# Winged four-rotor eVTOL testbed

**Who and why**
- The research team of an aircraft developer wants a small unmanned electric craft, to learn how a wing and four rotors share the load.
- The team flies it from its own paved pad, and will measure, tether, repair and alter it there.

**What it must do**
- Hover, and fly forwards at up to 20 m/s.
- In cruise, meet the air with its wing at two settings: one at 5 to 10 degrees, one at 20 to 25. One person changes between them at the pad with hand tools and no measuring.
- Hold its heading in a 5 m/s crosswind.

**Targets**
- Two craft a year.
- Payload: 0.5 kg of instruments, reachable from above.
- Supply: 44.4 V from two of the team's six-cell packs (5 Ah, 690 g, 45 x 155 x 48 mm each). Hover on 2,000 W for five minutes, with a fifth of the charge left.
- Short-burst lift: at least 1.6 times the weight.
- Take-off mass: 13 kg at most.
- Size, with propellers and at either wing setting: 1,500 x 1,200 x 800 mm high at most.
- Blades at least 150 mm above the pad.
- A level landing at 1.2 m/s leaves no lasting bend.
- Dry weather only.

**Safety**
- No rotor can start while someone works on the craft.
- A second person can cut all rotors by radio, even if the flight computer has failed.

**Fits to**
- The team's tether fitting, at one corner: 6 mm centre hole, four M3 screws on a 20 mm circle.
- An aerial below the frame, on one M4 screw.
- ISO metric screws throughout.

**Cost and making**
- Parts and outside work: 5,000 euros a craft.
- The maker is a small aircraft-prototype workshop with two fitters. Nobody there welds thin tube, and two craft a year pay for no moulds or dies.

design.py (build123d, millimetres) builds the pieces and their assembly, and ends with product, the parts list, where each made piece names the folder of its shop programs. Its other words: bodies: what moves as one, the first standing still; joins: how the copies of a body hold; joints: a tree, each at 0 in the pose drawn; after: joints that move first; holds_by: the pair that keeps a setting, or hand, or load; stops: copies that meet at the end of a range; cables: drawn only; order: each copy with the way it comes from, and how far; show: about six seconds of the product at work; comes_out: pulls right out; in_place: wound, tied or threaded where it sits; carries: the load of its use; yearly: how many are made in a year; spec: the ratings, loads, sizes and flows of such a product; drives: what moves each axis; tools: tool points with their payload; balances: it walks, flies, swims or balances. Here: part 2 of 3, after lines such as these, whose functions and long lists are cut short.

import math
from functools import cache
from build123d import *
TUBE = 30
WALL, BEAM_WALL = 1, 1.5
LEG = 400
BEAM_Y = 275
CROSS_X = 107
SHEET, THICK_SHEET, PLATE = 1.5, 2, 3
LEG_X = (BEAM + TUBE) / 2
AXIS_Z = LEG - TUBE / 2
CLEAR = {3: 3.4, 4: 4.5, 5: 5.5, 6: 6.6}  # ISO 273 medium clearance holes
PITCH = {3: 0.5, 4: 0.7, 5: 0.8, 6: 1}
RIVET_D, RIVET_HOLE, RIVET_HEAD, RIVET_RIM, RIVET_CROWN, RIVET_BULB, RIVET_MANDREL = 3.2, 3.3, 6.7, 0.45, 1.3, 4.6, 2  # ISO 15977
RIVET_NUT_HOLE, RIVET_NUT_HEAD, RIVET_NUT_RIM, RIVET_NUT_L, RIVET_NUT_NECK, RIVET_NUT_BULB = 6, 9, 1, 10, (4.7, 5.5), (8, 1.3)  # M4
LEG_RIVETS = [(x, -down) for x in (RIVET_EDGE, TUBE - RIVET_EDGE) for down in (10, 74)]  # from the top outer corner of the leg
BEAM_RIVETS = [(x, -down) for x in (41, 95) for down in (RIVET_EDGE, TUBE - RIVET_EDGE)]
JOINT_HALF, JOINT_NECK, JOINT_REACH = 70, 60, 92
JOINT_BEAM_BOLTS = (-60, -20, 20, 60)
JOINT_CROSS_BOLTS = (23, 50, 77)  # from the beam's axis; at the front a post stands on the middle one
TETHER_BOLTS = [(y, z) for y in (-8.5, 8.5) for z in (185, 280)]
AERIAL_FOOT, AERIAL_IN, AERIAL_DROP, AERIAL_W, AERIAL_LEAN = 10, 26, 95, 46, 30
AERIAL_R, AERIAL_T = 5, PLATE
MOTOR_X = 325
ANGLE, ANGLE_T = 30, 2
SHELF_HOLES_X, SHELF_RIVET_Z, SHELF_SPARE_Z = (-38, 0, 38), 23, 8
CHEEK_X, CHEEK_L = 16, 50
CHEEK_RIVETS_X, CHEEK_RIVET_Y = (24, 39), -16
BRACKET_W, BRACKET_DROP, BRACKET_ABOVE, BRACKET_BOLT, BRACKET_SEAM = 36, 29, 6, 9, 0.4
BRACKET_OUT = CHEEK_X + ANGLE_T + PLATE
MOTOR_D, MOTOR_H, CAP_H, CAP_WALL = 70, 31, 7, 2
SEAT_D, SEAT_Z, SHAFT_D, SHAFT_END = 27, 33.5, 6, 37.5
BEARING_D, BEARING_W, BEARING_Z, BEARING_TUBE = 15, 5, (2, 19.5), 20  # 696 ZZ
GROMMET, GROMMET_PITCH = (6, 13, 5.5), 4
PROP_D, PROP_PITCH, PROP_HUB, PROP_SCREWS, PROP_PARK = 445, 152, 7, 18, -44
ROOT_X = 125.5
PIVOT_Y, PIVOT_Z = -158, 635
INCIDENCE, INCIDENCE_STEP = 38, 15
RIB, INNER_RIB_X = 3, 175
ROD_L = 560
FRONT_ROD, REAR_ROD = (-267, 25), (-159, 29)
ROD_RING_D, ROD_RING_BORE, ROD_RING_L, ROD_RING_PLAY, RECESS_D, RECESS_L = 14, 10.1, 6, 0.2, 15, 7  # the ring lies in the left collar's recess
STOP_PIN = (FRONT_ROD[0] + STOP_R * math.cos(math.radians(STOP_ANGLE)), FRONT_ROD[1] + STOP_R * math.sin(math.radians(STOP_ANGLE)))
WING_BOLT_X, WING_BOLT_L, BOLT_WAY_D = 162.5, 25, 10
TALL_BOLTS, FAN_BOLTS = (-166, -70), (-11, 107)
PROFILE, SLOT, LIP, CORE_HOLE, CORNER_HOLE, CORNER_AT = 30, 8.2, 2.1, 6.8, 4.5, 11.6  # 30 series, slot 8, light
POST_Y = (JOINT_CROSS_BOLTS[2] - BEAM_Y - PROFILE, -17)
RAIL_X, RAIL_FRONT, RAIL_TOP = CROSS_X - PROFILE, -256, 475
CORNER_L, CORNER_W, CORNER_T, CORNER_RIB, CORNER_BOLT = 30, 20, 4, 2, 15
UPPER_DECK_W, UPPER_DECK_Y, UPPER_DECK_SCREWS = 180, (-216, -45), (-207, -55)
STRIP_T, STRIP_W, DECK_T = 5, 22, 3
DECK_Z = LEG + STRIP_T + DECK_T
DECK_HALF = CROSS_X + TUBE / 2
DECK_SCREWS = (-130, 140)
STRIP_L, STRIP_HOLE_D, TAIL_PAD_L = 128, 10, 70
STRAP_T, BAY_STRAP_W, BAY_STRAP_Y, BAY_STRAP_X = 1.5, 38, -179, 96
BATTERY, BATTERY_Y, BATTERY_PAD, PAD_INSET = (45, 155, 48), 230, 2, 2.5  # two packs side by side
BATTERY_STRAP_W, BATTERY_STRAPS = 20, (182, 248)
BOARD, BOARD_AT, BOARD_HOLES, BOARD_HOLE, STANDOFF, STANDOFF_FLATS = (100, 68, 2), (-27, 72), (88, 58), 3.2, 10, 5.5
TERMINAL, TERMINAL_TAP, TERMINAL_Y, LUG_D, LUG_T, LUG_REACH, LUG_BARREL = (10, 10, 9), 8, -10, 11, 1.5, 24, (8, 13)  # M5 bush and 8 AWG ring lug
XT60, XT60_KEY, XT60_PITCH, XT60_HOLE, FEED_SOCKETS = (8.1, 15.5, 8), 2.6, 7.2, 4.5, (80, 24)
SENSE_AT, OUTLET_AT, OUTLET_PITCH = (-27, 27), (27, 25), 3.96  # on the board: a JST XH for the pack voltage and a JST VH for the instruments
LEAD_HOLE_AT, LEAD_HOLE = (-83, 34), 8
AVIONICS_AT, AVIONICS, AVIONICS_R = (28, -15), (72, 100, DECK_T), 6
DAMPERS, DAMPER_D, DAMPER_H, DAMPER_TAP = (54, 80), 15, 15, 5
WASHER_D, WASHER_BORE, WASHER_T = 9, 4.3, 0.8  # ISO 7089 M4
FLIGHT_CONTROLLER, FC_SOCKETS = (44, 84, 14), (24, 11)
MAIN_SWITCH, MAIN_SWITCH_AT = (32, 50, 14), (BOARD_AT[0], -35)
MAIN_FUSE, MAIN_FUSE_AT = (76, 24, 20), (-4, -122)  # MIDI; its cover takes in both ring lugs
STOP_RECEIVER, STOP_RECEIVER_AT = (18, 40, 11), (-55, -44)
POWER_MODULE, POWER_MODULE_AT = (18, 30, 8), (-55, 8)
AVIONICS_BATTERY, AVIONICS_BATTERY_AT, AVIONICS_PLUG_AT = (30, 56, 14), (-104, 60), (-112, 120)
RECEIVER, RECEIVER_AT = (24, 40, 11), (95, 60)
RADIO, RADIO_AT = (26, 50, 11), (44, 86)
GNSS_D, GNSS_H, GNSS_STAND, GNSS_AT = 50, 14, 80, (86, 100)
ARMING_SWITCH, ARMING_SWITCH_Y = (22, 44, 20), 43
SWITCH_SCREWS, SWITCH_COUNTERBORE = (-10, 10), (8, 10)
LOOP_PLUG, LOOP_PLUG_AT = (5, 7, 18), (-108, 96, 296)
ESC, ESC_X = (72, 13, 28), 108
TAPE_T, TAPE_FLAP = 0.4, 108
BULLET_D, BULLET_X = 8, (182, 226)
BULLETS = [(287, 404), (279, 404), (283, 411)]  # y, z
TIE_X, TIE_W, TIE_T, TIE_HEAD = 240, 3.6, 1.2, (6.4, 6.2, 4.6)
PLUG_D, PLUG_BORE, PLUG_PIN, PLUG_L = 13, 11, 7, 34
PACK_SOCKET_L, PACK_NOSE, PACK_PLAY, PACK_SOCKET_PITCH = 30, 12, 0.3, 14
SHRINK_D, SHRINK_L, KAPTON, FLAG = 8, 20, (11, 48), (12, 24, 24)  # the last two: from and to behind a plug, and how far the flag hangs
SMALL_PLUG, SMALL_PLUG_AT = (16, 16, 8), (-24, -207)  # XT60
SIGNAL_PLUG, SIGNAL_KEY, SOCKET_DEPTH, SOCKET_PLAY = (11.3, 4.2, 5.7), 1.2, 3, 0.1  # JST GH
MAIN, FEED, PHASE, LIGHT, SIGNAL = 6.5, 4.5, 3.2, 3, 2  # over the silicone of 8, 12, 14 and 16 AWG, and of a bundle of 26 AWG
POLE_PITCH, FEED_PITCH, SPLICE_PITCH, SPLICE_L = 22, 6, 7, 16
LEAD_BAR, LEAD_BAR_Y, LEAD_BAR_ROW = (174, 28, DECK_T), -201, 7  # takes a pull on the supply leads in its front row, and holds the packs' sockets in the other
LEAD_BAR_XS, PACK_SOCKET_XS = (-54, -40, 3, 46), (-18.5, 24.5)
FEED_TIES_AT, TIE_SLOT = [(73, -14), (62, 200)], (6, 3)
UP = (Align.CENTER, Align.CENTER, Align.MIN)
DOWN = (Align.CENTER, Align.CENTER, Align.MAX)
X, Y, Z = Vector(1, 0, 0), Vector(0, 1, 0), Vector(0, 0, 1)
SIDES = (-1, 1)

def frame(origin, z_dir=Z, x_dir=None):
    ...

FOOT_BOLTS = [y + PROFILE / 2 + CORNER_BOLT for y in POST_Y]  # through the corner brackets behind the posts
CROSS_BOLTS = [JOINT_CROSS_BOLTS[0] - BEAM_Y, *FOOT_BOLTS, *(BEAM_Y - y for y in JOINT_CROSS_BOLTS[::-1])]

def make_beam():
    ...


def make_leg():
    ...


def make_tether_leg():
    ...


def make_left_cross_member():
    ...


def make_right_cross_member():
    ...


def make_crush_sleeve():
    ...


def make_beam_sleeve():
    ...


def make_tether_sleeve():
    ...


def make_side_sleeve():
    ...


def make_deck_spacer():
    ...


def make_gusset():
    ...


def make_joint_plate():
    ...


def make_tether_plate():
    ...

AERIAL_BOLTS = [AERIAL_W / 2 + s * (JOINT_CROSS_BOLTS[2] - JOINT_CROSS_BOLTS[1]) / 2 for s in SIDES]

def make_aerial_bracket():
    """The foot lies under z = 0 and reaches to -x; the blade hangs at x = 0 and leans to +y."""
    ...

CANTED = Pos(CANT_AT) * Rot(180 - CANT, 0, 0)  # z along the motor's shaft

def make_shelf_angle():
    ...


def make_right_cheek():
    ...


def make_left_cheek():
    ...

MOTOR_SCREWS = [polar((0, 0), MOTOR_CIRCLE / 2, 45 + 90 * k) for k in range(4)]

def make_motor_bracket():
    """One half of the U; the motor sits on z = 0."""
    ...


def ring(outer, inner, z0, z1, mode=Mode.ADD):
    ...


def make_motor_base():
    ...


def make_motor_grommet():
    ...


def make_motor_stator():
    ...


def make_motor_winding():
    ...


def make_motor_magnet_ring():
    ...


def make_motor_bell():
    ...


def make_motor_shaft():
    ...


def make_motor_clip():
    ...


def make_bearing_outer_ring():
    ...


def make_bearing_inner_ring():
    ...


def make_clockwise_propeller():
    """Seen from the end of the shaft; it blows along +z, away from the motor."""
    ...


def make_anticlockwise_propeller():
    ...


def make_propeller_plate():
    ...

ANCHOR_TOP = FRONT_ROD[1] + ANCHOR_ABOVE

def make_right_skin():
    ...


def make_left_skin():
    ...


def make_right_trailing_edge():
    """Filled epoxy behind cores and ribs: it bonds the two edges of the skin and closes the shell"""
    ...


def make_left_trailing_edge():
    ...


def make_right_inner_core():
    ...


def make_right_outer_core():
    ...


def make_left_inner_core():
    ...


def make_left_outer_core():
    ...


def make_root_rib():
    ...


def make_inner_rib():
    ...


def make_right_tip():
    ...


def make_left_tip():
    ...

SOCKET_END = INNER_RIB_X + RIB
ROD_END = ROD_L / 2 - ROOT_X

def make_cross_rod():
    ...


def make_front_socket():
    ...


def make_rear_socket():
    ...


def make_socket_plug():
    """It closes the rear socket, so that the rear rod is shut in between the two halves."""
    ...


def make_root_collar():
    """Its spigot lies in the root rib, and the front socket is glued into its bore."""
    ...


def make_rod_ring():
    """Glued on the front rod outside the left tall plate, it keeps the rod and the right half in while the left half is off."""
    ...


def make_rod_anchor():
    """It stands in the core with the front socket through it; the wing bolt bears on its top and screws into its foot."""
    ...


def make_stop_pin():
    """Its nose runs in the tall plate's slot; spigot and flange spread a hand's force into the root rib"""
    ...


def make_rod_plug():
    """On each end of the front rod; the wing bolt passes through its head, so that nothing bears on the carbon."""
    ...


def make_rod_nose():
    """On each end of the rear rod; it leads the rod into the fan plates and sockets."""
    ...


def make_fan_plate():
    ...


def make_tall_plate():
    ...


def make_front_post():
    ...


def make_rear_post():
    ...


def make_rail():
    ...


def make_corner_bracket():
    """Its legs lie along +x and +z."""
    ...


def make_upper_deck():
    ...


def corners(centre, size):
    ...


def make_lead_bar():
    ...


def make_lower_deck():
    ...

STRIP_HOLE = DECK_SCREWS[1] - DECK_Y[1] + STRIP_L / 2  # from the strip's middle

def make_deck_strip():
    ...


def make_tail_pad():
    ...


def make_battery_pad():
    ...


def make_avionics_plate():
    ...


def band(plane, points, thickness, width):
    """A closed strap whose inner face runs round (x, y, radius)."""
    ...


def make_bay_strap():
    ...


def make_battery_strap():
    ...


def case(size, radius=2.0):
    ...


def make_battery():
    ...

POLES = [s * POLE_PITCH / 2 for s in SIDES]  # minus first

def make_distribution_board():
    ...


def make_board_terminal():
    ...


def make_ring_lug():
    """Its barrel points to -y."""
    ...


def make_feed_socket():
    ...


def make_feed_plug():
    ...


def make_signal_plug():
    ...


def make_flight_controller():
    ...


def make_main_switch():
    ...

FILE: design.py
def make_gnss_receiver():
    with BuildPart() as unit:
        with Locations((0, 0, GNSS_STAND)):
            Cylinder(GNSS_D / 2, GNSS_H, align=UP)
        fillet(unit.edges().sort_by(Axis.Z)[-1], 6)
        Cylinder(2, GNSS_STAND, align=UP)
        Cylinder(12, 4, align=UP)
    return unit.part


def make_arming_switch():
    with BuildPart() as unit:
        with BuildSketch(Plane.YZ):
            Rectangle(*ARMING_SWITCH[1:], align=(Align.CENTER, Align.MAX))
            chamfer(vertices().group_by(Axis.Y)[0], 6, 6)
        extrude(amount=ARMING_SWITCH[0] / 2, both=True)
        with Locations((-ARMING_SWITCH[0] / 2, -6, -ARMING_SWITCH[2] / 2)):
            Box(4, 14, 7)  # rocker
        with Locations(*(frame((0, y, -ARMING_SWITCH[2]), -Z) for y in SWITCH_SCREWS)):
            CounterBoreHole(CLEAR[4] / 2, SWITCH_COUNTERBORE[0] / 2, SWITCH_COUNTERBORE[1])
        with Locations(*((0, y) for y in SWITCH_SCREWS)):
            Hole(STRIP_HOLE_D / 2, RIVET_NUT_RIM)  # room for the heads of the rivet nuts
    return unit.part


def make_speed_controller():
    with BuildPart() as unit:
        Box(*ESC, align=(Align.CENTER, Align.MAX, Align.CENTER))
        fillet(unit.edges().filter_by(Axis.X).group_by(Axis.Y)[0], 2)
    return unit.part


def make_controller_tape():
    """From the top joint plate over its bolts, round the controller and under the bottom plate; y = 0 is the beam's outer face."""
    top, head = TUBE / 2 + SHEET, 2.8
    path = [(TUBE + 8, top), (TUBE - 4, top), (TUBE / 2 + 5, top + head), (TUBE / 2 - 5, top + head), (0, top), (-ESC[1], ESC[2] / 2), (-ESC[1], -ESC[2] / 2), (0, -top), (7, -top)]
    with BuildPart() as tape:
        with BuildSketch(Plane.YZ):
            with BuildLine():
                Polyline(*path)
                offset(amount=TAPE_T, side=Side.RIGHT, kind=Kind.INTERSECTION)
            make_face()
        extrude(amount=TAPE_FLAP / 2, both=True)
        with Locations(*((s * (ESC[0] + TAPE_FLAP) / 2, 0, top) for s in SIDES)):
            Box(TAPE_FLAP, 2 * TUBE, 2 * TUBE, align=DOWN, mode=Mode.SUBTRACT)  # only the flap on top is wider than the controller
    return tape.part


def make_bullet_joint():
    length = BULLET_X[1] - BULLET_X[0]
    with BuildPart() as joint:
        Cylinder(BULLET_D / 2 - 0.8, length, align=UP)
        with Locations((0, 0, length / 2)):
            Cylinder(BULLET_D / 2, length / 2)
    return joint.part


def make_cable_tie():
    h = TUBE / 2
    with BuildPart() as tie:
        add(band(Plane.YZ, [(-h, -h, 0), (h, -h, 0), (h, h, 0), (-2, h + 11, 4), (-h, h + 11, 4)], TIE_T, TIE_W))
        with Locations(frame((0, h + TIE_T / 2, h - TIE_HEAD[0] / 2), Y, Z)):
            Box(*TIE_HEAD, align=UP)
    return tie.part


def deck_tie(width, height):
    """Round a bundle that lies on z = 0, and through the sheet under it."""
    x, bend = width / 2, 0.45 * min(width, height)
    with BuildPart() as tie:
        add(band(Plane.XZ, [(-x, -DECK_T, 0), (x, -DECK_T, 0), (x, height, bend), (-x, height, bend)], TIE_T, TIE_W))
        with Locations((0, 0, -DECK_T - TIE_T / 2)):
            Box(*TIE_HEAD, align=DOWN)
    return tie.part


def make_taped_splice():
    """Two insulated butt splices side by side under one wrap."""
    with BuildPart() as splice:
        with BuildSketch():
            SlotCenterToCenter(SPLICE_PITCH, MAIN + 2 * TAPE_T)
        extrude(amount=SPLICE_L / 2, both=True)
    return splice.part


def make_power_plug():
    with BuildPart() as plug:
        Cylinder(PLUG_BORE / 2, PLUG_L / 3, align=UP)
        with Locations((0, 0, PLUG_L)):
            Cylinder(PLUG_D / 2, PLUG_L * 0.75, align=DOWN)
            Hole(PLUG_BORE / 2, PLUG_L / 2)
        Cylinder(PLUG_PIN / 2, PLUG_L - PACK_NOSE / 3, align=UP)
    return plug.part


def make_pack_socket():
    """Its nose stands on z = 0 and goes into a plug's shroud; the contact spring inside stays undrawn."""
    with BuildPart() as socket:
        Cylinder(PLUG_D / 2, PACK_SOCKET_L, align=DOWN)
        Cylinder(PLUG_BORE / 2 - PACK_PLAY, PACK_NOSE, align=UP)
        with Locations((0, 0, PACK_NOSE)):
            Hole(PLUG_PIN / 2 + PACK_PLAY, PACK_NOSE)
    return socket.part


def make_plug_sleeve():
    with BuildPart() as sleeve:
        ring(SHRINK_D, MAIN, -SHRINK_L, 0)
    return sleeve.part


def make_lead_tape():
    with BuildPart() as tape:
        ring(MAIN + 2 * TAPE_T, MAIN, -KAPTON[1], -KAPTON[0])
    return tape.part


def make_lead_flag():
    """Tape folded round the lead and stuck to itself, towards +x."""
    with BuildPart() as flag:
        with BuildSketch(Plane.XY.offset(-FLAG[1])):
            Circle(MAIN / 2 + TAPE_T)
            Rectangle(FLAG[2], 2 * TAPE_T, align=(Align.MIN, Align.CENTER))
            Circle(MAIN / 2, mode=Mode.SUBTRACT)
        extrude(amount=FLAG[1] - FLAG[0])
    return flag.part


# ---------------------------------------------------------------- standard parts

def screw(d, length, button=False):
    """ISO 4762, or ISO 7380 with a button head."""
    head = {4: 7.6, 5: 9.5, 6: 10.5}[d] if button else {3: 5.5, 4: 7, 5: 8.5, 6: 10}[d]
    high = 0.55 * d if button else d
    with BuildPart() as part:
        with BuildSketch(Plane.XZ):
            with BuildLine():
                Polyline((head / 2, 0.15 * high if button else 0.9 * high), (head / 2, 0), (d / 2, 0), (d / 2, 0.1 * d - length), (0.4 * d, -length), (0, -length), (0, high), (0.42 * d if button else 0.45 * head, high))
                if button:
                    RadiusArc((0.42 * d, high), (head / 2, 0.15 * high), 0.55 * head)
                else:
                    Line((0.45 * head, high), (head / 2, 0.9 * high))
            make_face()
        revolve(axis=Axis.Z)
        with BuildSketch(Plane.XY.offset(high)):
            RegularPolygon((0.62 if button else 0.8) * d / 2, 6, major_radius=False)
        extrude(amount=-0.55 * high, mode=Mode.SUBTRACT)
    return part.part


def nut(d, flats, height, flange=0.0, collar=0.0):
    with BuildPart() as part:
        with BuildSketch():
            RegularPolygon(flats / 2, 6, major_radius=False)
        extrude(amount=height)
        if flange:
            Cylinder(flange / 2, 0.2 * d, align=UP)
        if collar:
            Cylinder(0.47 * flats, height + collar, align=UP)
        Hole(d / 2, 2 * height + collar)
    return part.part


def rivet(grip):
    """A blind rivet as set, with the stump of its mandrel in it."""
    bore = RIVET_MANDREL / 2
    with BuildPart() as part:
        with BuildSketch(Plane.XZ):
            with BuildLine():
                Polyline((RIVET_HEAD / 2, RIVET_RIM), (RIVET_HEAD / 2, 0), (RIVET_D / 2, 0), (RIVET_D / 2, -grip), (RIVET_BULB / 2, -grip), (RIVET_BULB / 2, -grip - RIVET_D / 2),
                         (RIVET_D / 2, -grip - RIVET_D), (0, -grip - RIVET_D), (0, -bore), (bore, -bore), (bore, RIVET_CROWN))
                RadiusArc((bore, RIVET_CROWN), (RIVET_HEAD / 2, RIVET_RIM), RIVET_HEAD)
            make_face()
        revolve(axis=Axis.Z)
    return part.part


def make_washer():
    with BuildPart() as part:
        ring(WASHER_D, WASHER_BORE, 0, WASHER_T)
    return part.part


def make_hammer_nut():
    with BuildPart() as part:
        with BuildSketch(Plane.YZ):
            Polygon((-8, 0), (-8, -2.4), (-6.2, -4.2), (6.2, -4.2), (8, -2.4), (8, 0), align=None)
        extrude(amount=3.9, both=True)
        Box(7.8, 7.8, 1.6, align=UP)
        Hole(3, 10)
    return part.part


def make_rivet_nut():
    with BuildPart() as part:
        Cylinder(RIVET_NUT_HEAD / 2, RIVET_NUT_RIM, align=UP)
        Cylinder(RIVET_NUT_HOLE / 2 - 0.05, RIVET_NUT_L, align=DOWN)
        chamfer(part.faces().sort_by(Axis.Z)[0].edges(), 0.4)
        with Locations((0, 0, -WALL)):
            Cylinder(RIVET_NUT_BULB[0] / 2, RIVET_NUT_BULB[1], align=DOWN)  # as set
        Hole(2, 2 * RIVET_NUT_L)
        Hole(RIVET_NUT_NECK[0] / 2, RIVET_NUT_NECK[1])
    return part.part


def make_standoff():
    with BuildPart() as part:
        Cylinder(0.59 * STANDOFF_FLATS, STANDOFF, align=UP)
        chamfer(part.edges().filter_by(GeomType.CIRCLE), 0.08 * STANDOFF_FLATS)
        with BuildSketch():
            RegularPolygon(STANDOFF_FLATS / 2, 6, major_radius=False, rotation=30)
        extrude(amount=STANDOFF, mode=Mode.INTERSECT)
        Hole(1.5, 2 * STANDOFF)
    return part.part


def make_damper():
    with BuildPart() as part:
        Cylinder(DAMPER_D / 2, DAMPER_H, align=UP)
        with Locations((0, 0, 0), (0, 0, DAMPER_H - DAMPER_TAP)):
            Cylinder(2, DAMPER_TAP, align=UP, mode=Mode.SUBTRACT)
    return part.part


# ---------------------------------------------------------------- places

ROTORS = [(-1, -1), (1, -1), (1, 1), (-1, 1)]  # signs of x and y
BEAMS = [Pos(0, sy * BEAM_Y, AXIS_Z) * Rot(0, 0, 90 + 90 * sy) for sy in SIDES]
LEGS = [Pos(sx * LEG_X, sy * BEAM_Y, LEG / 2) * Rot(0, 0, 90 + 90 * sx) for sx, sy in ROTORS]
GUSSET_FACES = [(sx, sy * BEAM_Y + face * TUBE / 2, face) for sx, sy in ROTORS for face in SIDES]
GUSSETS = [frame((sx * (LEG_X + TUBE / 2), y + face * SHEET * (face != sx), LEG), Y * sx, -X * sx) for sx, y, face in GUSSET_FACES]
MOUNTS = [BEAMS[sy > 0] * Pos(-sx * sy * MOTOR_X, -TUBE / 2, -TUBE / 2) for sx, sy in ROTORS]
TUBE_RIVETS, GUSSET_RIVETS = ([frame((sx * (LEG_X + TUBE / 2 - x), y + face * SHEET, LEG + z), Y * face) for sx, y, face in GUSSET_FACES for x, z in row] for row in (LEG_RIVETS, BEAM_RIVETS))
SHELF_RIVETS = [mount * frame((x, -ANGLE_T, SHELF_RIVET_Z), -Y) for mount in MOUNTS for x in SHELF_HOLES_X]
CHEEK_RIVETS = [mount * Pos(s * x, CHEEK_RIVET_Y, ANGLE_T) for mount in MOUNTS for s in SIDES for x in CHEEK_RIVETS_X]
MOTORS = [mount * CANTED * Pos(0, 0, BRACKET_DROP) * Rot(0, 0, 90 - 90 * sx * sy) for mount, (sx, sy) in zip(MOUNTS, ROTORS)]  # x points inboard
BRACKETS = [motor * Rot(0, 0, turn) for motor in MOTORS for turn in (0, 180)]
BRACKET_BOLTS = [bracket * frame((BRACKET_OUT, s * BRACKET_BOLT, -BRACKET_DROP), X) for bracket in BRACKETS for s in SIDES]
BRACKET_NUTS = [bracket * frame((CHEEK_X, s * BRACKET_BOLT, -BRACKET_DROP), -X, Y) for bracket in BRACKETS for s in SIDES]
MOTOR_BOLTS = [motor * frame((x, y, -PLATE), -Z) for motor in MOTORS for x, y in MOTOR_SCREWS]
BELLS = [motor * Rot(0, 0, PROP_PARK) for motor in MOTORS]
BEARINGS = [motor * Pos(0, 0, z) for motor in MOTORS for z in BEARING_Z]
PROPELLERS = [bell * Pos(0, 0, SEAT_Z) for bell in BELLS]
PROP_PLATES = [prop * Pos(0, 0, PROP_HUB) for prop in PROPELLERS]
PROP_BOLTS = [plate * Pos(0, s * PROP_SCREWS / 2, THICK_SHEET) for plate in PROP_PLATES for s in SIDES]

JOINT_PLATES = [Pos(sx * CROSS_X, sy * BEAM_Y, z) * Rot(0, 0, 90 + 90 * sy) for z in (LEG, LEG - TUBE - SHEET) for sx, sy in ROTORS]
THROUGH_BEAMS = [(sx * CROSS_X + x, sy * BEAM_Y) for sx, sy in ROTORS for x in JOINT_BEAM_BOLTS]
THROUGH_CROSS_MEMBERS = [(s * CROSS_X, y) for s in SIDES for y in CROSS_BOLTS]
UPRIGHT_BOLTS = THROUGH_BEAMS + THROUGH_CROSS_MEMBERS
AERIAL_Y = [BEAM_Y - y for y in JOINT_CROSS_BOLTS[1:]]


def plated(x, y):
    return abs(y) > BEAM_Y - JOINT_REACH


FRAME_BOLTS = [Pos(x, y, LEG + SHEET * plated(x, y) + CORNER_T * (y in FOOT_BOLTS)) for x, y in UPRIGHT_BOLTS]
FRAME_NUTS = [frame((x, y, LEG - TUBE - SHEET * plated(x, y) - AERIAL_T * (x < 0 and y in AERIAL_Y)), -Z) for x, y in UPRIGHT_BOLTS]
SIDE_HOLES = [frame((s * DECK_HALF, y, AXIS_Z), X * s) for s in SIDES for y in TALL_BOLTS + FAN_BOLTS]
SIDE_BOLTS = [hole * Pos(0, 0, PLATE) for hole in SIDE_HOLES]
SIDE_NUTS = [hole * frame((0, 0, -TUBE), -Z) for hole in SIDE_HOLES]
SIDE_PLATES = [frame((s * DECK_HALF - PLATE * (s < 0), 0, AXIS_Z), X, Y) for s in SIDES]
TETHER_SCREWS = [frame((-LEG_X - TUBE / 2, BEAM_Y + y, z), -X) for y, z in TETHER_BOLTS]
TETHER_SLEEVES = [bolt * frame((0, 0, -TUBE), -Z) for bolt in TETHER_SCREWS]
TETHER_NUTS = [bolt * frame((0, 0, -TUBE - THICK_SHEET), -Z) for bolt in TETHER_SCREWS]

POSTS = [Pos(s * CROSS_X, y, LEG + SHEET * plated(s, y)) for y in POST_Y for s in SIDES]
RAILS = [frame((s * RAIL_X, RAIL_FRONT, RAIL_TOP - PROFILE / 2), Y, X) for s in SIDES]
FOOT_BRACKETS = [post * frame((0, PROFILE / 2, 0), Z, Y) for post in POSTS]
RAIL_BRACKETS = [frame((s * (CROSS_X - PROFILE / 2), y, RAIL_TOP), Z, -X * s) for y in POST_Y for s in SIDES]
POST_SCREWS = [bracket * frame((CORNER_T, 0, CORNER_BOLT), X, Z) for bracket in FOOT_BRACKETS + RAIL_BRACKETS]
RAIL_SCREWS = [bracket * frame((CORNER_BOLT, 0, CORNER_T), Z, Y) for bracket in RAIL_BRACKETS]
UPPER_DECK_BOLTS = [frame((s * RAIL_X, y, RAIL_TOP + SHEET), Z, Y) for y in UPPER_DECK_SCREWS for s in SIDES]
LEAD_BAR_BOLTS = [frame((s * RAIL_X, LEAD_BAR_Y, RAIL_TOP - PROFILE - LEAD_BAR[2]), -Z, Y) for s in SIDES]
HAMMER_NUTS = [bolt * Pos(0, 0, -grip - LIP) for bolts, grip in ((POST_SCREWS + RAIL_SCREWS, CORNER_T), (UPPER_DECK_BOLTS, SHEET), (LEAD_BAR_BOLTS, LEAD_BAR[2])) for bolt in bolts]
RIVET_NUTS = [Pos(s * CROSS_X, y, LEG) for s in SIDES for y in DECK_SCREWS]
STRIPS = [Pos(s * CROSS_X, y - way * STRIP_HOLE, LEG) * Rot(0, 0, 90 - 90 * way) for s in SIDES for y, way in zip(DECK_SCREWS, SIDES)]
SWITCH_NUTS = [frame((-CROSS_X, ARMING_SWITCH_Y + y, LEG - TUBE), -Z) for y in SWITCH_SCREWS]
SWITCH_BOLTS = [place * Pos(0, 0, ARMING_SWITCH[2] - SWITCH_COUNTERBORE[1]) for place in SWITCH_NUTS]
STANDOFFS = [Pos(x, y, DECK_Z) for x, y in corners(BOARD_AT, BOARD_HOLES)]
BOARD_SCREWS = [*(place * frame((0, 0, -DECK_T), -Z) for place in STANDOFFS), *(place * Pos(0, 0, STANDOFF + BOARD[2]) for place in STANDOFFS)]
ON_BOARD = Pos(*BOARD_AT, DECK_Z + STANDOFF + BOARD[2])
TERMINALS = [ON_BOARD * Pos(x, TERMINAL_Y) for x in POLES]
LUGS = [terminal * Pos(0, 0, TERMINAL[2]) for terminal in TERMINALS]
LUG_SCREWS = [lug * Pos(0, 0, LUG_T) for lug in LUGS]
BOARD_SOCKETS = [ON_BOARD * Pos(sx * FEED_SOCKETS[0] / 2, sy * FEED_SOCKETS[1] / 2) * Rot(0, 0, 90 + 90 * sy) for sx, sy in ROTORS]
FEED_PLUGS = [socket * Pos(0, 0, XT60[2]) for socket in BOARD_SOCKETS]
BATTERIES = [Pos(s * BATTERY[0] / 2, BATTERY_Y, DECK_Z + BATTERY_PAD) for s in SIDES]
DAMPER_PLACES = [Pos(x, y, DECK_Z) for x, y in corners(AVIONICS_AT, DAMPERS)]
WASHERS = [*(place * frame((0, 0, -DECK_T), -Z) for place in DAMPER_PLACES), *(place * Pos(0, 0, DAMPER_H + AVIONICS[2]) for place in DAMPER_PLACES),
           *(place * Pos(0, 0, STRIP_T + DECK_T) for place in RIVET_NUTS)]
DAMPER_SCREWS, DECK_BOLTS = ([place * Pos(0, 0, WASHER_T) for place in places] for places in (WASHERS[:8], WASHERS[8:]))
LEAD_TIES = [Pos(x, LEAD_BAR_Y - LEAD_BAR_ROW, RAIL_TOP - PROFILE) for x in LEAD_BAR_XS]
SOCKET_TIES = [Pos(x, LEAD_BAR_Y + LEAD_BAR_ROW, RAIL_TOP - PROFILE) for x in PACK_SOCKET_XS]
# Plus and minus of the left pack, then of the right one
PACK_SOCKETS = [frame((x + s * PACK_SOCKET_PITCH / 2, LEAD_BAR_Y - LEAD_BAR[1] / 2 - 1, RAIL_TOP - PROFILE + PLUG_D / 2), -Y, X) for x in PACK_SOCKET_XS for s in SIDES]
FEED_TIES = [Pos(s * x, y, DECK_Z) for s in SIDES for x, y in FEED_TIES_AT]
CONTROLLERS = [BEAMS[sy > 0] * Pos(-sx * sy * ESC_X, -TUBE / 2, 0) for sx, sy in ROTORS]
BULLET_JOINTS = [frame((sx * BULLET_X[0], sy * y, z), X * sx) for sx, sy in ROTORS for y, z in BULLETS]
TIES = [BEAMS[sy > 0] * Pos(-sx * sy * TIE_X, 0, 0) for sx, sy in ROTORS]

WINGS = [Pos(s * ROOT_X, PIVOT_Y, PIVOT_Z) * Rot(-INCIDENCE, 0, 0) * Pos(0, -FRONT_ROD[0], -FRONT_ROD[1]) for s in SIDES]


def spanwise(x, point):
    """Places on the left and right wing half, with z outboard and y up from the chord."""
    return [wing * frame((s * x, *point), X * s, Y * s) for s, wing in zip(SIDES, WINGS)]


def ribs(x):
    return [wing * frame((s * x - RIB * (s < 0), 0, 0), X, Y) for s, wing in zip(SIDES, WINGS)]


RODS = [WINGS[1] * frame((-ROOT_X - ROD_L / 2, *rod), X, Y) for rod in (FRONT_ROD, REAR_ROD)]
ROD_PLUGS, ROD_NOSES = spanwise(ROD_END, FRONT_ROD), spanwise(ROD_END, REAR_ROD)
ROD_RING = spanwise(DECK_HALF + PLATE + ROD_RING_PLAY + ROD_RING_L - ROOT_X, FRONT_ROD)[0]
ANCHORS = [wing * Pos(s * WING_BOLT_X, FRONT_ROD[0], ANCHOR_TOP) for s, wing in zip(SIDES, WINGS)]

# ---------------------------------------------------------------- leads

RED, BLACK, GREEN, ORANGE, YELLOW, WHITE = "#d8402c plastic", "black plastic", "#96c8a8 plastic", "#f08c2c plastic", "#f0d020 plastic", "white plastic"
ESC_Y = BEAM_Y + TUBE / 2 + ESC[1] / 2
ESC_IN, ESC_OUT = ESC_X - ESC[0] / 2, ESC_X + ESC[0] / 2
FC_TOP = DECK_Z + DAMPER_H + AVIONICS[2] + FLIGHT_CONTROLLER[2]
DECK_PLUG = Pos(*SMALL_PLUG_AT, RAIL_TOP + SHEET)
AVIONICS_PLUGS = [Pos(AVIONICS_PLUG_AT[0] + k * SMALL_PLUG[0], AVIONICS_PLUG_AT[1], DECK_Z) for k in range(2)]


def station(body, point, way):
    return [body, [round(v, 2) for v in point], [round(v, 3) for v in way]]


def along(body, place, *heights):
    """Stations of a lead that runs along the z axis of a place."""
    return [station(body, (place * Pos(0, 0, z)).position, place.z_axis.direction) for z in heights]


def lead(d, finish, *points):
    """A lead from the first point to the last, which rounds each corner between them as widely as there is room for."""
    points = [Vector(p) for p in points]
    spans = [b - a for a, b in zip(points, points[1:])]
    ways = [span.normalized() for span in spans]
    turns = [0, *(math.tan(math.radians(a.get_angle(b)) / 2) for a, b in zip(ways, ways[1:])), 0]
    radii = [span.length / max(a + b, 1e-6) for span, a, b in zip(spans, turns, turns[1:])]
    stations = [(points[0], ways[0])]
    for k, corner in enumerate(points[1:-1]):
        reach = min(radii[k:k + 2]) * turns[k + 1]
        stations += [(corner - ways[k] * reach, ways[k]), (corner + ways[k + 1] * reach, ways[k + 1])]
    stations.append((points[-1], ways[-1]))
    inner = [now for before, now in zip(stations, stations[1:-1]) if min((now[0] - other).length for other in (before[0], points[-1])) > d / 4]
    return {"d": d, "finish": finish, "through": [station("frame", *here) for here in (stations[0], *inner, stations[-1])]}


def rising(place, height, rise):
    """Where a lead leaves the top of a plug, and its first corner."""
    return [(place * Pos(0, 0, height + z)).position for z in (0, rise)]


# The corners of the leads of the rear right rotor; the other rotors have them mirrored.
PHASE_RISE = [[(159, 296.5, 378), (169, 296, 404)], [(153, 296.5, 392), (162, 292, 409), (174, 279, 404.5)], [(156, 296.5, 385), (168, 294, 411)]]
PHASE_DROP = [[(258, 287, 404), (258, 252, 408), (258, 252, 360)], [(248, 279, 404), (248, 253, 406), (251, 254, 360)], [(253, 283, 407), (253, 247, 411), (254, 248, 360)]]
# The corners of the right-hand feeds, plus first: before their tie on the deck, and from there to the controller
FEEDS = {-1: [([(70, 14, 410.5)], [(70, -134, 410.5), (16, -196, 411), (16, -304, 409), (44, -297, 378)]),
              ([(76, 14, 410.5)], [(76, -138, 410.5), (25, -198, 411), (25, -301, 408), (50, -296.5, 392)])],
         1: [([(59, 150, 410.5)], [(59, 254, 410.5), (54, 324, 410.5), (54, 324, 378), (54, 296.5, 378)]),
             ([(65, 150, 410.5)], [(65, 333, 410.5), (42, 333, 392), (42, 296.5, 392)])]}


def through_tie(x, y, z, way=1):
    return [(x, y + k * way * 2 * TIE_W, z) for k in (-1, 0, 1)]

def rotor_leads(motor, plug, sx, sy):
    def q(*points, sy=sy):
        return [(sx * x, sy * y, z) for x, y, z in points]

    leads = []
    rise_d, rise_finish = (PHASE + 2 * TAPE_T, YELLOW) if (sx, sy) == ROTORS[0] else (PHASE, ORANGE)
    for (y, z), rise, drop, across in zip(BULLETS, PHASE_RISE, PHASE_DROP, (1, 0, -1)):
        leads.append(lead(rise_d, rise_finish, *q((ESC_OUT, ESC_Y, rise[0][2]), *rise, (BULLET_X[0], y, z))))
        ends = [(motor * Pos(MOTOR_D / 2 + GROMMET[0] - 1 + out, across * sx * sy * GROMMET_PITCH, CAP_H / 2)).position for out in (5 * PHASE, 0)]
        leads.append(lead(PHASE, ORANGE, *q((BULLET_X[1], y, z), *drop), *ends))
    tie_x, tie_y = FEED_TIES_AT[sy > 0]
    for side, (before, after), finish in zip(SIDES, FEEDS[sy], (RED, BLACK)):
        tied = through_tie(tie_x + side * FEED_PITCH / 2, tie_y, DECK_Z + FEED / 2, sy)
        top, arch = rising(plug * Pos(0, -side * XT60_PITCH / 2), 2 * XT60[2], 6 * FEED - side * FEED / 2)
        over = (sx * before[0][0], (arch.Y + before[0][1]) / 2 + sy * 2 * FEED, arch.Z - FEED)
        leads.append(lead(FEED, finish, top, arch, over, *q(*before, *tied, *after, (ESC_IN, sy * ESC_Y, after[-1][2]), sy=1)))
    return leads


PAIRS = ("left leads", "right leads")
SPLICES = [Plane((-48, -288, 423), (1, 0, 0), (0, -5, -3)).location, Plane((46, -323, 376), (5, 0, 1), (1, -2, -5)).location]
# The four supply leads, in the order of the sockets that they go into. Red plugs go to a pack's plus and black plugs to its minus.
SUPPLY = ("left red plug", "left black plug", "right red plug", "right black plug")
SUPPLY_COLOURS = (GREEN, BLACK, RED, GREEN)
PLUGS = [frame((-45, -353, 408), (1, -6, 1), (-3, -2, -9)), frame((-28, -342, 373), (2, -3, -4)), frame((64, -327, 286), (3, 4, -9)), frame((43, -332, 280), (-2, 1, -12))]
STIFF = (FLAG[1], SHRINK_L, SHRINK_L, KAPTON[1])  # each lead is straight so far behind its plug
DROOPS = ([], [], [((14, -258, 441), (0.4, -0.84, -0.36))], [((47, -258, 442), (0, -0.93, -0.36))])  # the long pair between the ends of the rails
LEAD_Z = RAIL_TOP - PROFILE + MAIN / 2
SWITCH_POLES = [[(MAIN_SWITCH_AT[0] + x, MAIN_SWITCH_AT[1] + s * MAIN_SWITCH[1] / 2, DECK_Z + MAIN_SWITCH[2] / 2) for x in POLES] for s in SIDES]


def supply_leads():
    """Each runs from the fuse or the main switch through its tie to the splice, and from there to its plug."""
    fuse = [[(MAIN_FUSE_AT[0] + s * (MAIN_FUSE[0] / 2 + out), MAIN_FUSE_AT[1], DECK_Z + MAIN_FUSE[2] / 2) for out in (0, 4 * MAIN)] for s in SIDES]
    switch = [[(x, y, z), (x, y - 3 * MAIN, z), (x, MAIN_FUSE_AT[1], LEAD_Z - MAIN)] for x, y, z in SWITCH_POLES[0]]
    leads = []
    for k, (start, x, plug, stiff, finish) in enumerate(zip((fuse[0], *switch, fuse[1]), LEAD_BAR_XS, PLUGS, STIFF, SUPPLY_COLOURS)):
        pair, splice = PAIRS[k // 2], SPLICES[k // 2] * Pos(SIDES[k % 2] * SPLICE_PITCH / 2, 0, 0)
        fixed = lead(MAIN, finish, *start, *((x, LEAD_BAR_Y + y, LEAD_Z) for y in (LEAD_BAR[1], 0, -LEAD_BAR[1] * 2 / 3)))
        fixed["through"] += [station("frame", *droop) for droop in DROOPS[k]] + along(pair, splice, -SPLICE_L / 2)
        leads += [fixed, {"d": MAIN, "finish": finish, "through": along(pair, splice, SPLICE_L / 2) + along(SUPPLY[k], plug, -stiff, 0)}]
    for (x, y, z), lug, finish in zip(SWITCH_POLES[1], LUGS, (BLACK, RED)):
        barrel = (lug * Pos(0, -LUG_REACH, LUG_BARREL[0] / 2)).position
        leads.append(lead(MAIN, finish, (x, y, z), (x, y + 2 * MAIN, z), barrel - Y * 2 * MAIN, barrel))
    return leads


def pack_leads():
    """From the front of each pack over the board, past the flight controller and under the upper deck."""
    leads, front, z = [], BATTERY_Y - BATTERY[1] / 2, DECK_Z + BATTERY[2] - MAIN / 2
    for k, socket in enumerate(PACK_SOCKETS):
        x, lane = (k - 1.5) * (MAIN + 1), BOARD_AT[0] + (k - 1.5) * (MAIN + 1)
        end = (socket * Pos(0, 0, -PACK_SOCKET_L)).position
        leads.append(lead(MAIN, (RED, BLACK)[k % 2], (x, front, z), (x, front - 2 * MAIN, z), (lane, BOARD_AT[1], z), (lane, 0, z - MAIN), (lane, -70, z), end + Y * 5 * MAIN, end))
    return leads


def swing(start, end):
    """The hinge about which a plug swings forward from one place to another: a point, the axis and the angle."""
    chord, ways = end.position - start.position, [place.z_axis.direction for place in (start, end)]
    way = chord.cross(ways[1] - ways[0]).normalized()
    way *= math.copysign(1, way.cross(chord).Y)
    before, after = (v - way * v.dot(way) for v in ways)
    angle = math.atan2(before.cross(after).dot(way), before.dot(after)) % math.tau
    return start.position + chord / 2 + way.cross(chord) / (2 * math.tan(angle / 2)), way, math.degrees(angle)


PAIR_SWINGS, PAIR_AXIS = (14, 35), Axis(PACK_SOCKETS[0].position - Y * PACK_NOSE / 2 - Z * 100, -X)


def lined_up(k):
    """Where a plug is before its pair is pushed home."""
    centre = Pos(PAIR_AXIS.position)
    return centre * Rot(PAIR_SWINGS[k // 2], 0, 0) * centre.inverse() * PACK_SOCKETS[k] * frame((0, 0, PLUG_L + PACK_PLAY), -Z)


SIGNAL_PLUGS = {name: Pos(AVIONICS_AT[0] + column * FC_SOCKETS[0] / 2, AVIONICS_AT[1] + row * FC_SOCKETS[1], FC_TOP - SOCKET_DEPTH) for name, (column, row) in {
    "rotor 1": (-1, -2), "rotor 2": (1, -2), "rotor 3": (1, 2), "rotor 4": (-1, 2), "receiver": (1, -1), "radio": (1, 1), "satellite": (1, 0), "current": (-1, -1), "supply": (-1, 0), "voltage": (-1, 1)}.items()}


def signal(name, finish, rise, *points):
    return lead(SIGNAL, finish, *rising(SIGNAL_PLUGS[name], SIGNAL_PLUG[2], rise), *points)


def unit_end(at, size, way, x=0):
    """The last corner and the end of a lead that goes into the front (-1) or back (1) of a unit on the deck."""
    return [(at[0] + x, at[1] + way * (size[1] / 2 + out), DECK_Z + size[2] / 2) for out in (5 * SIGNAL, 0)]


def signal_leads():
    stand = (GNSS_AT[0], GNSS_AT[1] - GNSS_D / 4)
    return [signal("rotor 1", WHITE, 14, (-50, -80, 462), (-58, -170, 434), (-58, -262, 436), (-58, -322, 410), (-56, -304, AXIS_Z), (-ESC_IN, -ESC_Y, AXIS_Z)),
            signal("rotor 2", WHITE, 10, (56, -110, 452), (56, -220, 420), (36, -284, 414), (48, -310, 396), (58, -300, AXIS_Z), (ESC_IN, -ESC_Y, AXIS_Z)),
            *(signal(name, WHITE, 20, (s * 52, 70, 458), (s * FEED_TIES_AT[1][0], 160, 414), *through_tie(s * FEED_TIES_AT[1][0], FEED_TIES_AT[1][1], DECK_Z + FEED - SIGNAL / 4),
                     (s * 60, 270, 420), (s * 59, 314, 420), (s * 59, 314, AXIS_Z), (s * 59, ESC_Y, AXIS_Z), (s * ESC_IN, ESC_Y, AXIS_Z)) for name, s in (("rotor 3", 1), ("rotor 4", -1))),
            signal("receiver", BLACK, 8, (56, -16, 450), (58, 14, 436), (RECEIVER_AT[0] - 6, 16, 424), *unit_end(RECEIVER_AT, RECEIVER, -1)),
            signal("radio", BLACK, 14, (RADIO_AT[0], 42, 452), *unit_end(RADIO_AT, RADIO, -1)),
            signal("satellite", BLACK, 22, (*stand, 464), (*stand, DECK_Z + GNSS_STAND)),
            signal("current", BLACK, 10, *((MAIN_SWITCH_AT[0] + 14, MAIN_SWITCH_AT[1], z) for z in (452, DECK_Z + MAIN_SWITCH[2]))),
            signal("supply", RED, 14, *((*POWER_MODULE_AT, z) for z in (456, DECK_Z + POWER_MODULE[2]))),
            signal("voltage", WHITE, 20, *rising(ON_BOARD * Pos(*SENSE_AT), 0, 42)[::-1])]


def avionics_leads():
    """The small battery's plus and minus go to its plug. Two-core leads go on to the power module, from there to the arming switch, and through the stop receiver to the main switch."""
    low, exit_z, (x, y, z) = DECK_Z + SMALL_PLUG[2] / 2, LEG - TUBE - ARMING_SWITCH[2] / 2, LOOP_PLUG_AT
    socket, plug = (place.position + Z * SMALL_PLUG[2] / 2 for place in AVIONICS_PLUGS)
    plug_end, socket_end = plug + X * SMALL_PLUG[0] / 2, socket - Y * SMALL_PLUG[1] / 2
    switch_side = (MAIN_SWITCH_AT[0] - MAIN_SWITCH[0] / 2 + 2, MAIN_SWITCH_AT[1])
    to_plug = [*unit_end(AVIONICS_BATTERY_AT, AVIONICS_BATTERY, 1, 10)[::-1], (-76, 108, low), (-76, plug.Y, low), plug_end]
    return [*(lead(SIGNAL, finish, *(Vector(point) + Z * s * SMALL_PLUG[2] / 5 for point in to_plug)) for s, finish in zip(SIDES, (BLACK, RED))),
            lead(SIGNAL, RED, socket_end, socket_end - Y * 10, (-83, 90, low + 14), (-83, 33, low + 20), (-64, 33, low + 10), *unit_end(POWER_MODULE_AT, POWER_MODULE, 1, 4)),
            lead(SIGNAL, BLACK, (-CROSS_X, ARMING_SWITCH_Y + ARMING_SWITCH[1] / 2, exit_z), (-CROSS_X, 84, exit_z), (x, y, z + 2 * LOOP_PLUG[2]), (x, y, z + LOOP_PLUG[2])),
            lead(SIGNAL, BLACK, (x, y, z), (x, y, z - 9), (x, y - 14, z - 9), (-100, 84, 352), (*LEAD_HOLE_AT, 370), (*LEAD_HOLE_AT, low + 8), (-72, 30, low + 4), *unit_end(POWER_MODULE_AT, POWER_MODULE, 1, -4)),
            lead(SIGNAL, RED, *unit_end(POWER_MODULE_AT, POWER_MODULE, -1)[1:], *unit_end(STOP_RECEIVER_AT, STOP_RECEIVER, 1)[1:]),
            lead(SIGNAL, BLACK, (*STOP_RECEIVER_AT, DECK_Z + STOP_RECEIVER[2]), *((*at, DECK_Z + 2 * MAIN_SWITCH[2]) for at in (STOP_RECEIVER_AT, switch_side)), (*switch_side, DECK_Z + MAIN_SWITCH[2]))]


def instrument_leads():
    """Over the back edge of the upper deck, and forward through the loop of the strap."""
    top = RAIL_TOP + SHEET + SMALL_PLUG[2] / 2
    return [lead(LIGHT, finish, *rising(ON_BOARD * Pos(OUTLET_AT[0] - k * OUTLET_PITCH, OUTLET_AT[1]), 0, 62), (50 + 4 * k, -26, top + 4), (56 + 4 * k, -70, top),
                 (66 + 4 * k, -192, top), (66 + 4 * k, SMALL_PLUG_AT[1] - 4 * k, top), (SMALL_PLUG_AT[0] + SMALL_PLUG[0] / 2, SMALL_PLUG_AT[1] - 4 * k, top)) for k, finish in ((0.5, RED), (-0.5, BLACK))]


if __name__ == "__main__":
    beam, leg, gusset, joint_plate, sleeve = make_beam(), make_leg(), make_gusset(), make_joint_plate(), make_crush_sleeve()
    shelf, left_cheek, right_cheek, bracket = make_shelf_angle(), make_left_cheek(), make_right_cheek(), make_motor_bracket()
    base, grommet, stator, winding = make_motor_base(), make_motor_grommet(), make_motor_stator(), make_motor_winding()
    magnet_ring, bell, shaft, clip = make_motor_magnet_ring(), make_motor_bell(), make_motor_shaft(), make_motor_clip()
    outer_ring, inner_ring = make_bearing_outer_ring(), make_bearing_inner_ring()
    clockwise, anticlockwise, prop_plate = make_clockwise_propeller(), make_anticlockwise_propeller(), make_propeller_plate()
    tall_plate, fan_plate, front_post, rear_post, rail = make_tall_plate(), make_fan_plate(), make_front_post(), make_rear_post(), make_rail()
    corner_bracket, strip, battery_strap, damper = make_corner_bracket(), make_deck_strip(), make_battery_strap(), make_damper()
    root_rib, inner_rib, rod, front_socket, rear_socket = make_root_rib(), make_inner_rib(), make_cross_rod(), make_front_socket(), make_rear_socket()
    collar, anchor, stop_pin, hammer_nut, rivet_nut = make_root_collar(), make_rod_anchor(), make_stop_pin(), make_hammer_nut(), make_rivet_nut()
    controller, tape, bullet, tie, plug = make_speed_controller(), make_controller_tape(), make_bullet_joint(), make_cable_tie(), make_power_plug()
    rod_plug, washer, lead_bar_screw, lead_tie, feed_tie = make_rod_plug(), make_washer(), screw(6, 10, True), deck_tie(MAIN, MAIN), deck_tie(FEED_PITCH + FEED, FEED + SIGNAL / 4)
    splice, signal_plug, tether_sleeve = make_taped_splice(), make_signal_plug(), make_tether_sleeve()
    tube_rivet, beam_rivet, shelf_rivet, cheek_rivet = rivet(SHEET + WALL), rivet(SHEET + BEAM_WALL), rivet(ANGLE_T + BEAM_WALL), rivet(2 * ANGLE_T)
    beam_sleeve, side_sleeve, deck_spacer, rod_nose, socket_plug = make_beam_sleeve(), make_side_sleeve(), make_deck_spacer(), make_rod_nose(), make_socket_plug()
    battery, pack_socket, socket_tie, plug_sleeve, small_plug = make_battery(), make_pack_socket(), deck_tie(PACK_SOCKET_PITCH + PLUG_D, PLUG_D), make_plug_sleeve(), case(SMALL_PLUG)
    terminal, lug, lug_screw, feed_socket, feed_plug, wing_bolt = make_board_terminal(), make_ring_lug(), screw(5, 8), make_feed_socket(), make_feed_plug(), screw(4, WING_BOLT_L)
    frame_bolt, frame_nut, side_bolt, side_nut = screw(5, 45, True), nut(5, 8, 5, flange=11.8), screw(6, 40), nut(6, 10, 6, flange=14.2)
    bracket_bolt, bracket_nut, motor_screw, prop_screw = screw(5, 12), nut(5, 8, 4.7, collar=1.5), screw(4, 8), screw(3, 14)
    tether_bolt, tether_nut, corner_screw, upper_deck_screw = screw(4, 40), nut(4, 7, 3.2, collar=1.8), screw(6, 12, True), screw(6, 10)
    deck_screw, board_screw, damper_screw, standoff = screw(4, 20, True), screw(3, 6), screw(4, 8, True), make_standoff()
    assembly = Compound(children=[
        *[place * beam for place in BEAMS],  # Beam
        *[place * leg for place in LEGS[:3]],  # Leg
        LEGS[3] * make_tether_leg(),  # Tether leg-1
        *[place * gusset for place in GUSSETS],  # Gusset
        *[place * tube_rivet for place in TUBE_RIVETS],  # Tube rivet
        *[place * beam_rivet for place in GUSSET_RIVETS],  # Beam rivet
        *[place * shelf_rivet for place in SHELF_RIVETS],  # Shelf rivet
        Pos(-CROSS_X, 0, AXIS_Z) * make_left_cross_member(),  # Left cross member-1
        Pos(CROSS_X, 0, AXIS_Z) * make_right_cross_member(),  # Right cross member-1
        *[Pos(x, y, LEG) * beam_sleeve for x, y in THROUGH_BEAMS],  # Beam sleeve
        *[Pos(x, y, LEG) * sleeve for x, y in THROUGH_CROSS_MEMBERS],  # Crush sleeve
        *[place * side_sleeve for place in SIDE_HOLES],  # Side sleeve
        *[place * joint_plate for place in JOINT_PLATES],  # Joint plate
        *[place * frame_bolt for place in FRAME_BOLTS],  # Frame bolt
        *[place * frame_nut for place in FRAME_NUTS],  # Frame nut
        frame((TUBE / 2 - LEG_X, BEAM_Y, 0), X, Y) * make_tether_plate(),  # Tether plate-1
        *[place * tether_sleeve for place in TETHER_SLEEVES],  # Tether sleeve
        *[place * tether_bolt for place in TETHER_SCREWS],  # Tether bolt
        *[place * tether_nut for place in TETHER_NUTS],  # Tether nut
        Pos(AERIAL_IN - CROSS_X, min(AERIAL_Y) - AERIAL_BOLTS[0], LEG - TUBE - SHEET) * make_aerial_bracket(),  # Aerial bracket-1
        *[place * shelf for place in MOUNTS],  # Shelf angle
        *[place * left_cheek for place in MOUNTS],  # Left cheek
        *[place * right_cheek for place in MOUNTS],  # Right cheek
        *[place * cheek_rivet for place in CHEEK_RIVETS],  # Cheek rivet
        *[place * bracket for place in BRACKETS],  # Motor bracket
        *[place * bracket_bolt for place in BRACKET_BOLTS],  # Bracket bolt
        *[place * bracket_nut for place in BRACKET_NUTS],  # Bracket nut
        *[place * motor_screw for place in MOTOR_BOLTS],  # Motor screw
        *[place * base for place in MOTORS],  # Motor base
        *[place * grommet for place in MOTORS],  # Motor grommet
        *[place * stator for place in MOTORS],  # Motor stator
        *[place * winding for place in MOTORS],  # Motor winding
        *[place * outer_ring for place in BEARINGS],  # Bearing outer ring
        *[place * inner_ring for place in BEARINGS],  # Bearing inner ring
        *[place * shaft for place in BELLS],  # Motor shaft
        *[place * clip for place in BELLS],  # Motor clip
        *[place * magnet_ring for place in BELLS],  # Motor magnet ring
        *[place * bell for place in BELLS],  # Motor bell
        *[place * clockwise for place in PROPELLERS[::2]],  # Clockwise propeller
        *[place * anticlockwise for place in PROPELLERS[1::2]],  # Anticlockwise propeller
        *[place * prop_plate for place in PROP_PLATES],  # Propeller plate
        *[place * prop_screw for place in PROP_BOLTS],  # Propeller screw
        *[place * tall_plate for place in SIDE_PLATES],  # Tall plate
        *[place * fan_plate for place in SIDE_PLATES],  # Fan plate
        *[place * side_bolt for place in SIDE_BOLTS],  # Side bolt
        *[place * side_nut for place in SIDE_NUTS],  # Side nut
        *[place * front_post for place in POSTS[:2]],  # Front post
        *[place * rear_post for place in POSTS[2:]],  # Rear post
        *[place * rail for place in RAILS],  # Rail
        *[place * corner_bracket for place in FOOT_BRACKETS + RAIL_BRACKETS],  # Corner bracket
        *[place * corner_screw for place in POST_SCREWS + RAIL_SCREWS],  # Corner screw
        *[place * hammer_nut for place in HAMMER_NUTS],  # Hammer nut
        Pos(0, 0, RAIL_TOP) * make_upper_deck(),  # Upper deck-1
        *[place * upper_deck_screw for place in UPPER_DECK_BOLTS],  # Upper deck screw
        *[place * rivet_nut for place in RIVET_NUTS + SWITCH_NUTS],  # Rivet nut
        *[place * Pos(0, 0, STRIP_T) * deck_spacer for place in RIVET_NUTS],  # Deck spacer
        *[place * strip for place in STRIPS],  # Deck strip
        Pos(0, BEAM_Y, LEG) * make_tail_pad(),  # Tail pad-1
        Pos(0, 0, LEG + STRIP_T) * make_lower_deck(),  # Lower deck-1
        *[place * deck_screw for place in DECK_BOLTS],  # Deck screw
        Pos(0, BAY_STRAP_Y, 0) * make_bay_strap(),  # Bay strap-1
        Pos(0, BATTERY_Y, DECK_Z) * make_battery_pad(),  # Battery pad-1
        *[place * battery for place in BATTERIES],  # Battery
        *[Pos(0, y, DECK_Z) * battery_strap for y in BATTERY_STRAPS],  # Battery strap
        *[place * standoff for place in STANDOFFS],  # Standoff
        Pos(*BOARD_AT, DECK_Z + STANDOFF) * make_distribution_board(),  # Distribution board-1
        *[place * terminal for place in TERMINALS],  # Board terminal
        *[place * lug for place in LUGS],  # Ring lug
        *[place * lug_screw for place in LUG_SCREWS],  # Lug screw
        *[place * feed_socket for place in BOARD_SOCKETS],  # Feed socket
        *[place * feed_plug for place in FEED_PLUGS],  # Feed plug
        *[place * board_screw for place in BOARD_SCREWS],  # Board screw
        *[place * damper for place in DAMPER_PLACES],  # Damper
        Pos(*AVIONICS_AT, DECK_Z + DAMPER_H) * make_avionics_plate(),  # Avionics plate-1
        *[place * washer for place in WASHERS],  # Washer
        *[place * damper_screw for place in DAMPER_SCREWS],  # Damper screw
        Pos(*AVIONICS_AT, DECK_Z + DAMPER_H + AVIONICS[2]) * make_flight_controller(),  # Flight controller-1
        Pos(*MAIN_SWITCH_AT, DECK_Z) * make_main_switch(),  # Main switch-1
        Pos(*MAIN_FUSE_AT, DECK_Z) * case(MAIN_FUSE),  # Main fuse-1
        Pos(*STOP_RECEIVER_AT, DECK_Z) * case(STOP_RECEIVER),  # Stop receiver-1
        Pos(*POWER_MODULE_AT, DECK_Z) * case(POWER_MODULE),  # Power module-1
        Pos(*AVIONICS_BATTERY_AT, DECK_Z) * case(AVIONICS_BATTERY),  # Avionics battery-1
        AVIONICS_PLUGS[0] * small_plug,  # Battery socket-1
        AVIONICS_PLUGS[1] * small_plug,  # Battery plug-1
        *[place * pack_socket for place in PACK_SOCKETS[::2]],  # Red socket
        *[place * pack_socket for place in PACK_SOCKETS[1::2]],  # Black socket
        *[place * socket_tie for place in SOCKET_TIES],  # Socket tie
        Pos(0, LEAD_BAR_Y, RAIL_TOP - PROFILE - LEAD_BAR[2]) * make_lead_bar(),  # Lead bar-1
        *[place * lead_bar_screw for place in LEAD_BAR_BOLTS],  # Lead bar screw
        *[place * lead_tie for place in LEAD_TIES],  # Lead tie
        *[place * feed_tie for place in FEED_TIES],  # Feed tie
        Pos(*RECEIVER_AT, DECK_Z) * case(RECEIVER),  # Radio receiver-1
        Pos(*RADIO_AT, DECK_Z) * case(RADIO),  # Telemetry radio-1
        Pos(*GNSS_AT, DECK_Z) * make_gnss_receiver(),  # Satellite receiver-1
        Pos(-CROSS_X, ARMING_SWITCH_Y, LEG - TUBE) * make_arming_switch(),  # Arming switch-1
        *[place * deck_screw for place in SWITCH_BOLTS],  # Switch screw
        Pos(*LOOP_PLUG_AT) * case(LOOP_PLUG, 1),  # Switch plug-1
        *[place * controller for place in CONTROLLERS],  # Speed controller
        *[place * tape for place in CONTROLLERS],  # Controller tape
        *[place * bullet for place in BULLET_JOINTS],  # Bullet joint
        *[place * tie for place in TIES],  # Cable tie
        *[place * plug for place in PLUGS[::2]],  # Red plug
        *[place * plug for place in PLUGS[1::2]],  # Black plug
        *[place * plug_sleeve for place in PLUGS[1:3]],  # Plug sleeve
        PLUGS[0] * make_lead_flag(),  # Lead flag-1
        PLUGS[3] * make_lead_tape(),  # Lead tape-1
        *[place * splice for place in SPLICES],  # Taped splice
        DECK_PLUG * small_plug,  # Instrument plug-1
        *[place * signal_plug for place in SIGNAL_PLUGS.values()],  # Signal plug
        WINGS[0] * make_left_skin(),  # Left skin-1
        WINGS[1] * make_right_skin(),  # Right skin-1
        WINGS[0] * make_left_trailing_edge(),  # Left trailing edge-1
        WINGS[1] * make_right_trailing_edge(),  # Right trailing edge-1
        WINGS[0] * make_left_inner_core(),  # Left inner core-1
        WINGS[1] * make_right_inner_core(),  # Right inner core-1
        WINGS[0] * make_left_outer_core(),  # Left outer core-1
        WINGS[1] * make_right_outer_core(),  # Right outer core-1
        WINGS[0] * make_left_tip(),  # Left tip-1
        WINGS[1] * make_right_tip(),  # Right tip-1
        *[place * root_rib for place in ribs(0)],  # Root rib

        *[place * inner_rib for place in ribs(INNER_RIB_X)],  # Inner rib
        *[place * collar for place in spanwise(0, FRONT_ROD)],  # Root collar
        *[place * anchor for place in ANCHORS],  # Rod anchor
        *[place * wing_bolt for place in ANCHORS],  # Wing bolt
        *[place * front_socket for place in spanwise(RECESS_L, FRONT_ROD)],  # Front socket
        *[place * rear_socket for place in spanwise(0, REAR_ROD)],  # Rear socket
        *[place * socket_plug for place in spanwise(SOCKET_END, REAR_ROD)],  # Socket plug
        *[place * stop_pin for place in spanwise(0, STOP_PIN)],  # Stop pin
        *[place * rod_plug for place in ROD_PLUGS],  # Rod plug
        *[place * rod_nose for place in ROD_NOSES],  # Rod nose
        ROD_RING * make_rod_ring(),  # Rod ring-1
        *[place * rod for place in RODS],  # Cross rod
    ])


# ---------------------------------------------------------------- product

def made(folder, material, finish, **more):
    return {"folder": folder, "material": material, "finish": finish, **more}


def bought(name, material, finish, grams, **more):
    return {"bought": name, "material": material, "finish": finish, "grams": grams, **more}


def tapped(d, *spans):
    return [{"male": False, "d": d, "pitch": PITCH[d], "from": list(a), "to": list(b)} for a, b in spans]


def copies(name, which):
    return [f"{name}-{k + 1}" for k in (range(which) if isinstance(which, int) else which)]


def axis(place, local=Z):
    return [round(v, 6) for v in (place * Pos(local)).position - place.position]


def put(names, way=Z, travel=60, **more):
    return {"put": names, "from": [round(v, 6) for v in way], "travel": travel, **more}


def fit(name, places, travel, which=None, local=Z):
    """Steps that bring copies in along their own axes, those that come the same way together."""
    ways = {}
    for k in range(len(places)) if which is None else which:
        ways.setdefault(tuple(axis(places[k], local)), []).append(k)
    return [put(copies(name, ks), way, travel) for way, ks in ways.items()]


EXTRUDED, ROLLED = "aluminium 6063-T6", "aluminium 5052-H32"
SILVER, MILL_FINISH, CARBON, BLACKENED = "aluminium", "#969498 aluminium", "#1b1d1d paint", "blackened steel"
MOTOR = "brushless outrunner motor 6212, 230 KV, 12S, 22 A, 32 A peak, shaft 6"
HANDS = ("Left", "Right")
FIXED_PARTS, TURNING_PARTS = ("Motor base", "Motor grommet", "Motor stator", "Motor winding"), ("Motor shaft", "Motor clip", "Motor magnet ring", "Motor bell")


def propeller(k):
    return f"{('Clockwise', 'Anticlockwise')[k % 2]} propeller-{k // 2 + 1}"


def of_rotor(k, single, double=()):
    return [f"{name}-{k + 1}" for name in single] + [copy for name in double for copy in copies(name, (2 * k, 2 * k + 1))]


def wing_half(k):
    return [*(f"{HANDS[k]} {name}-1" for name in ("skin", "trailing edge", "inner core", "outer core", "tip")),
            *(f"{name}-{k + 1}" for name in ("Root rib", "Inner rib", "Root collar", "Rod anchor", "Front socket", "Rear socket", "Socket plug", "Stop pin"))]
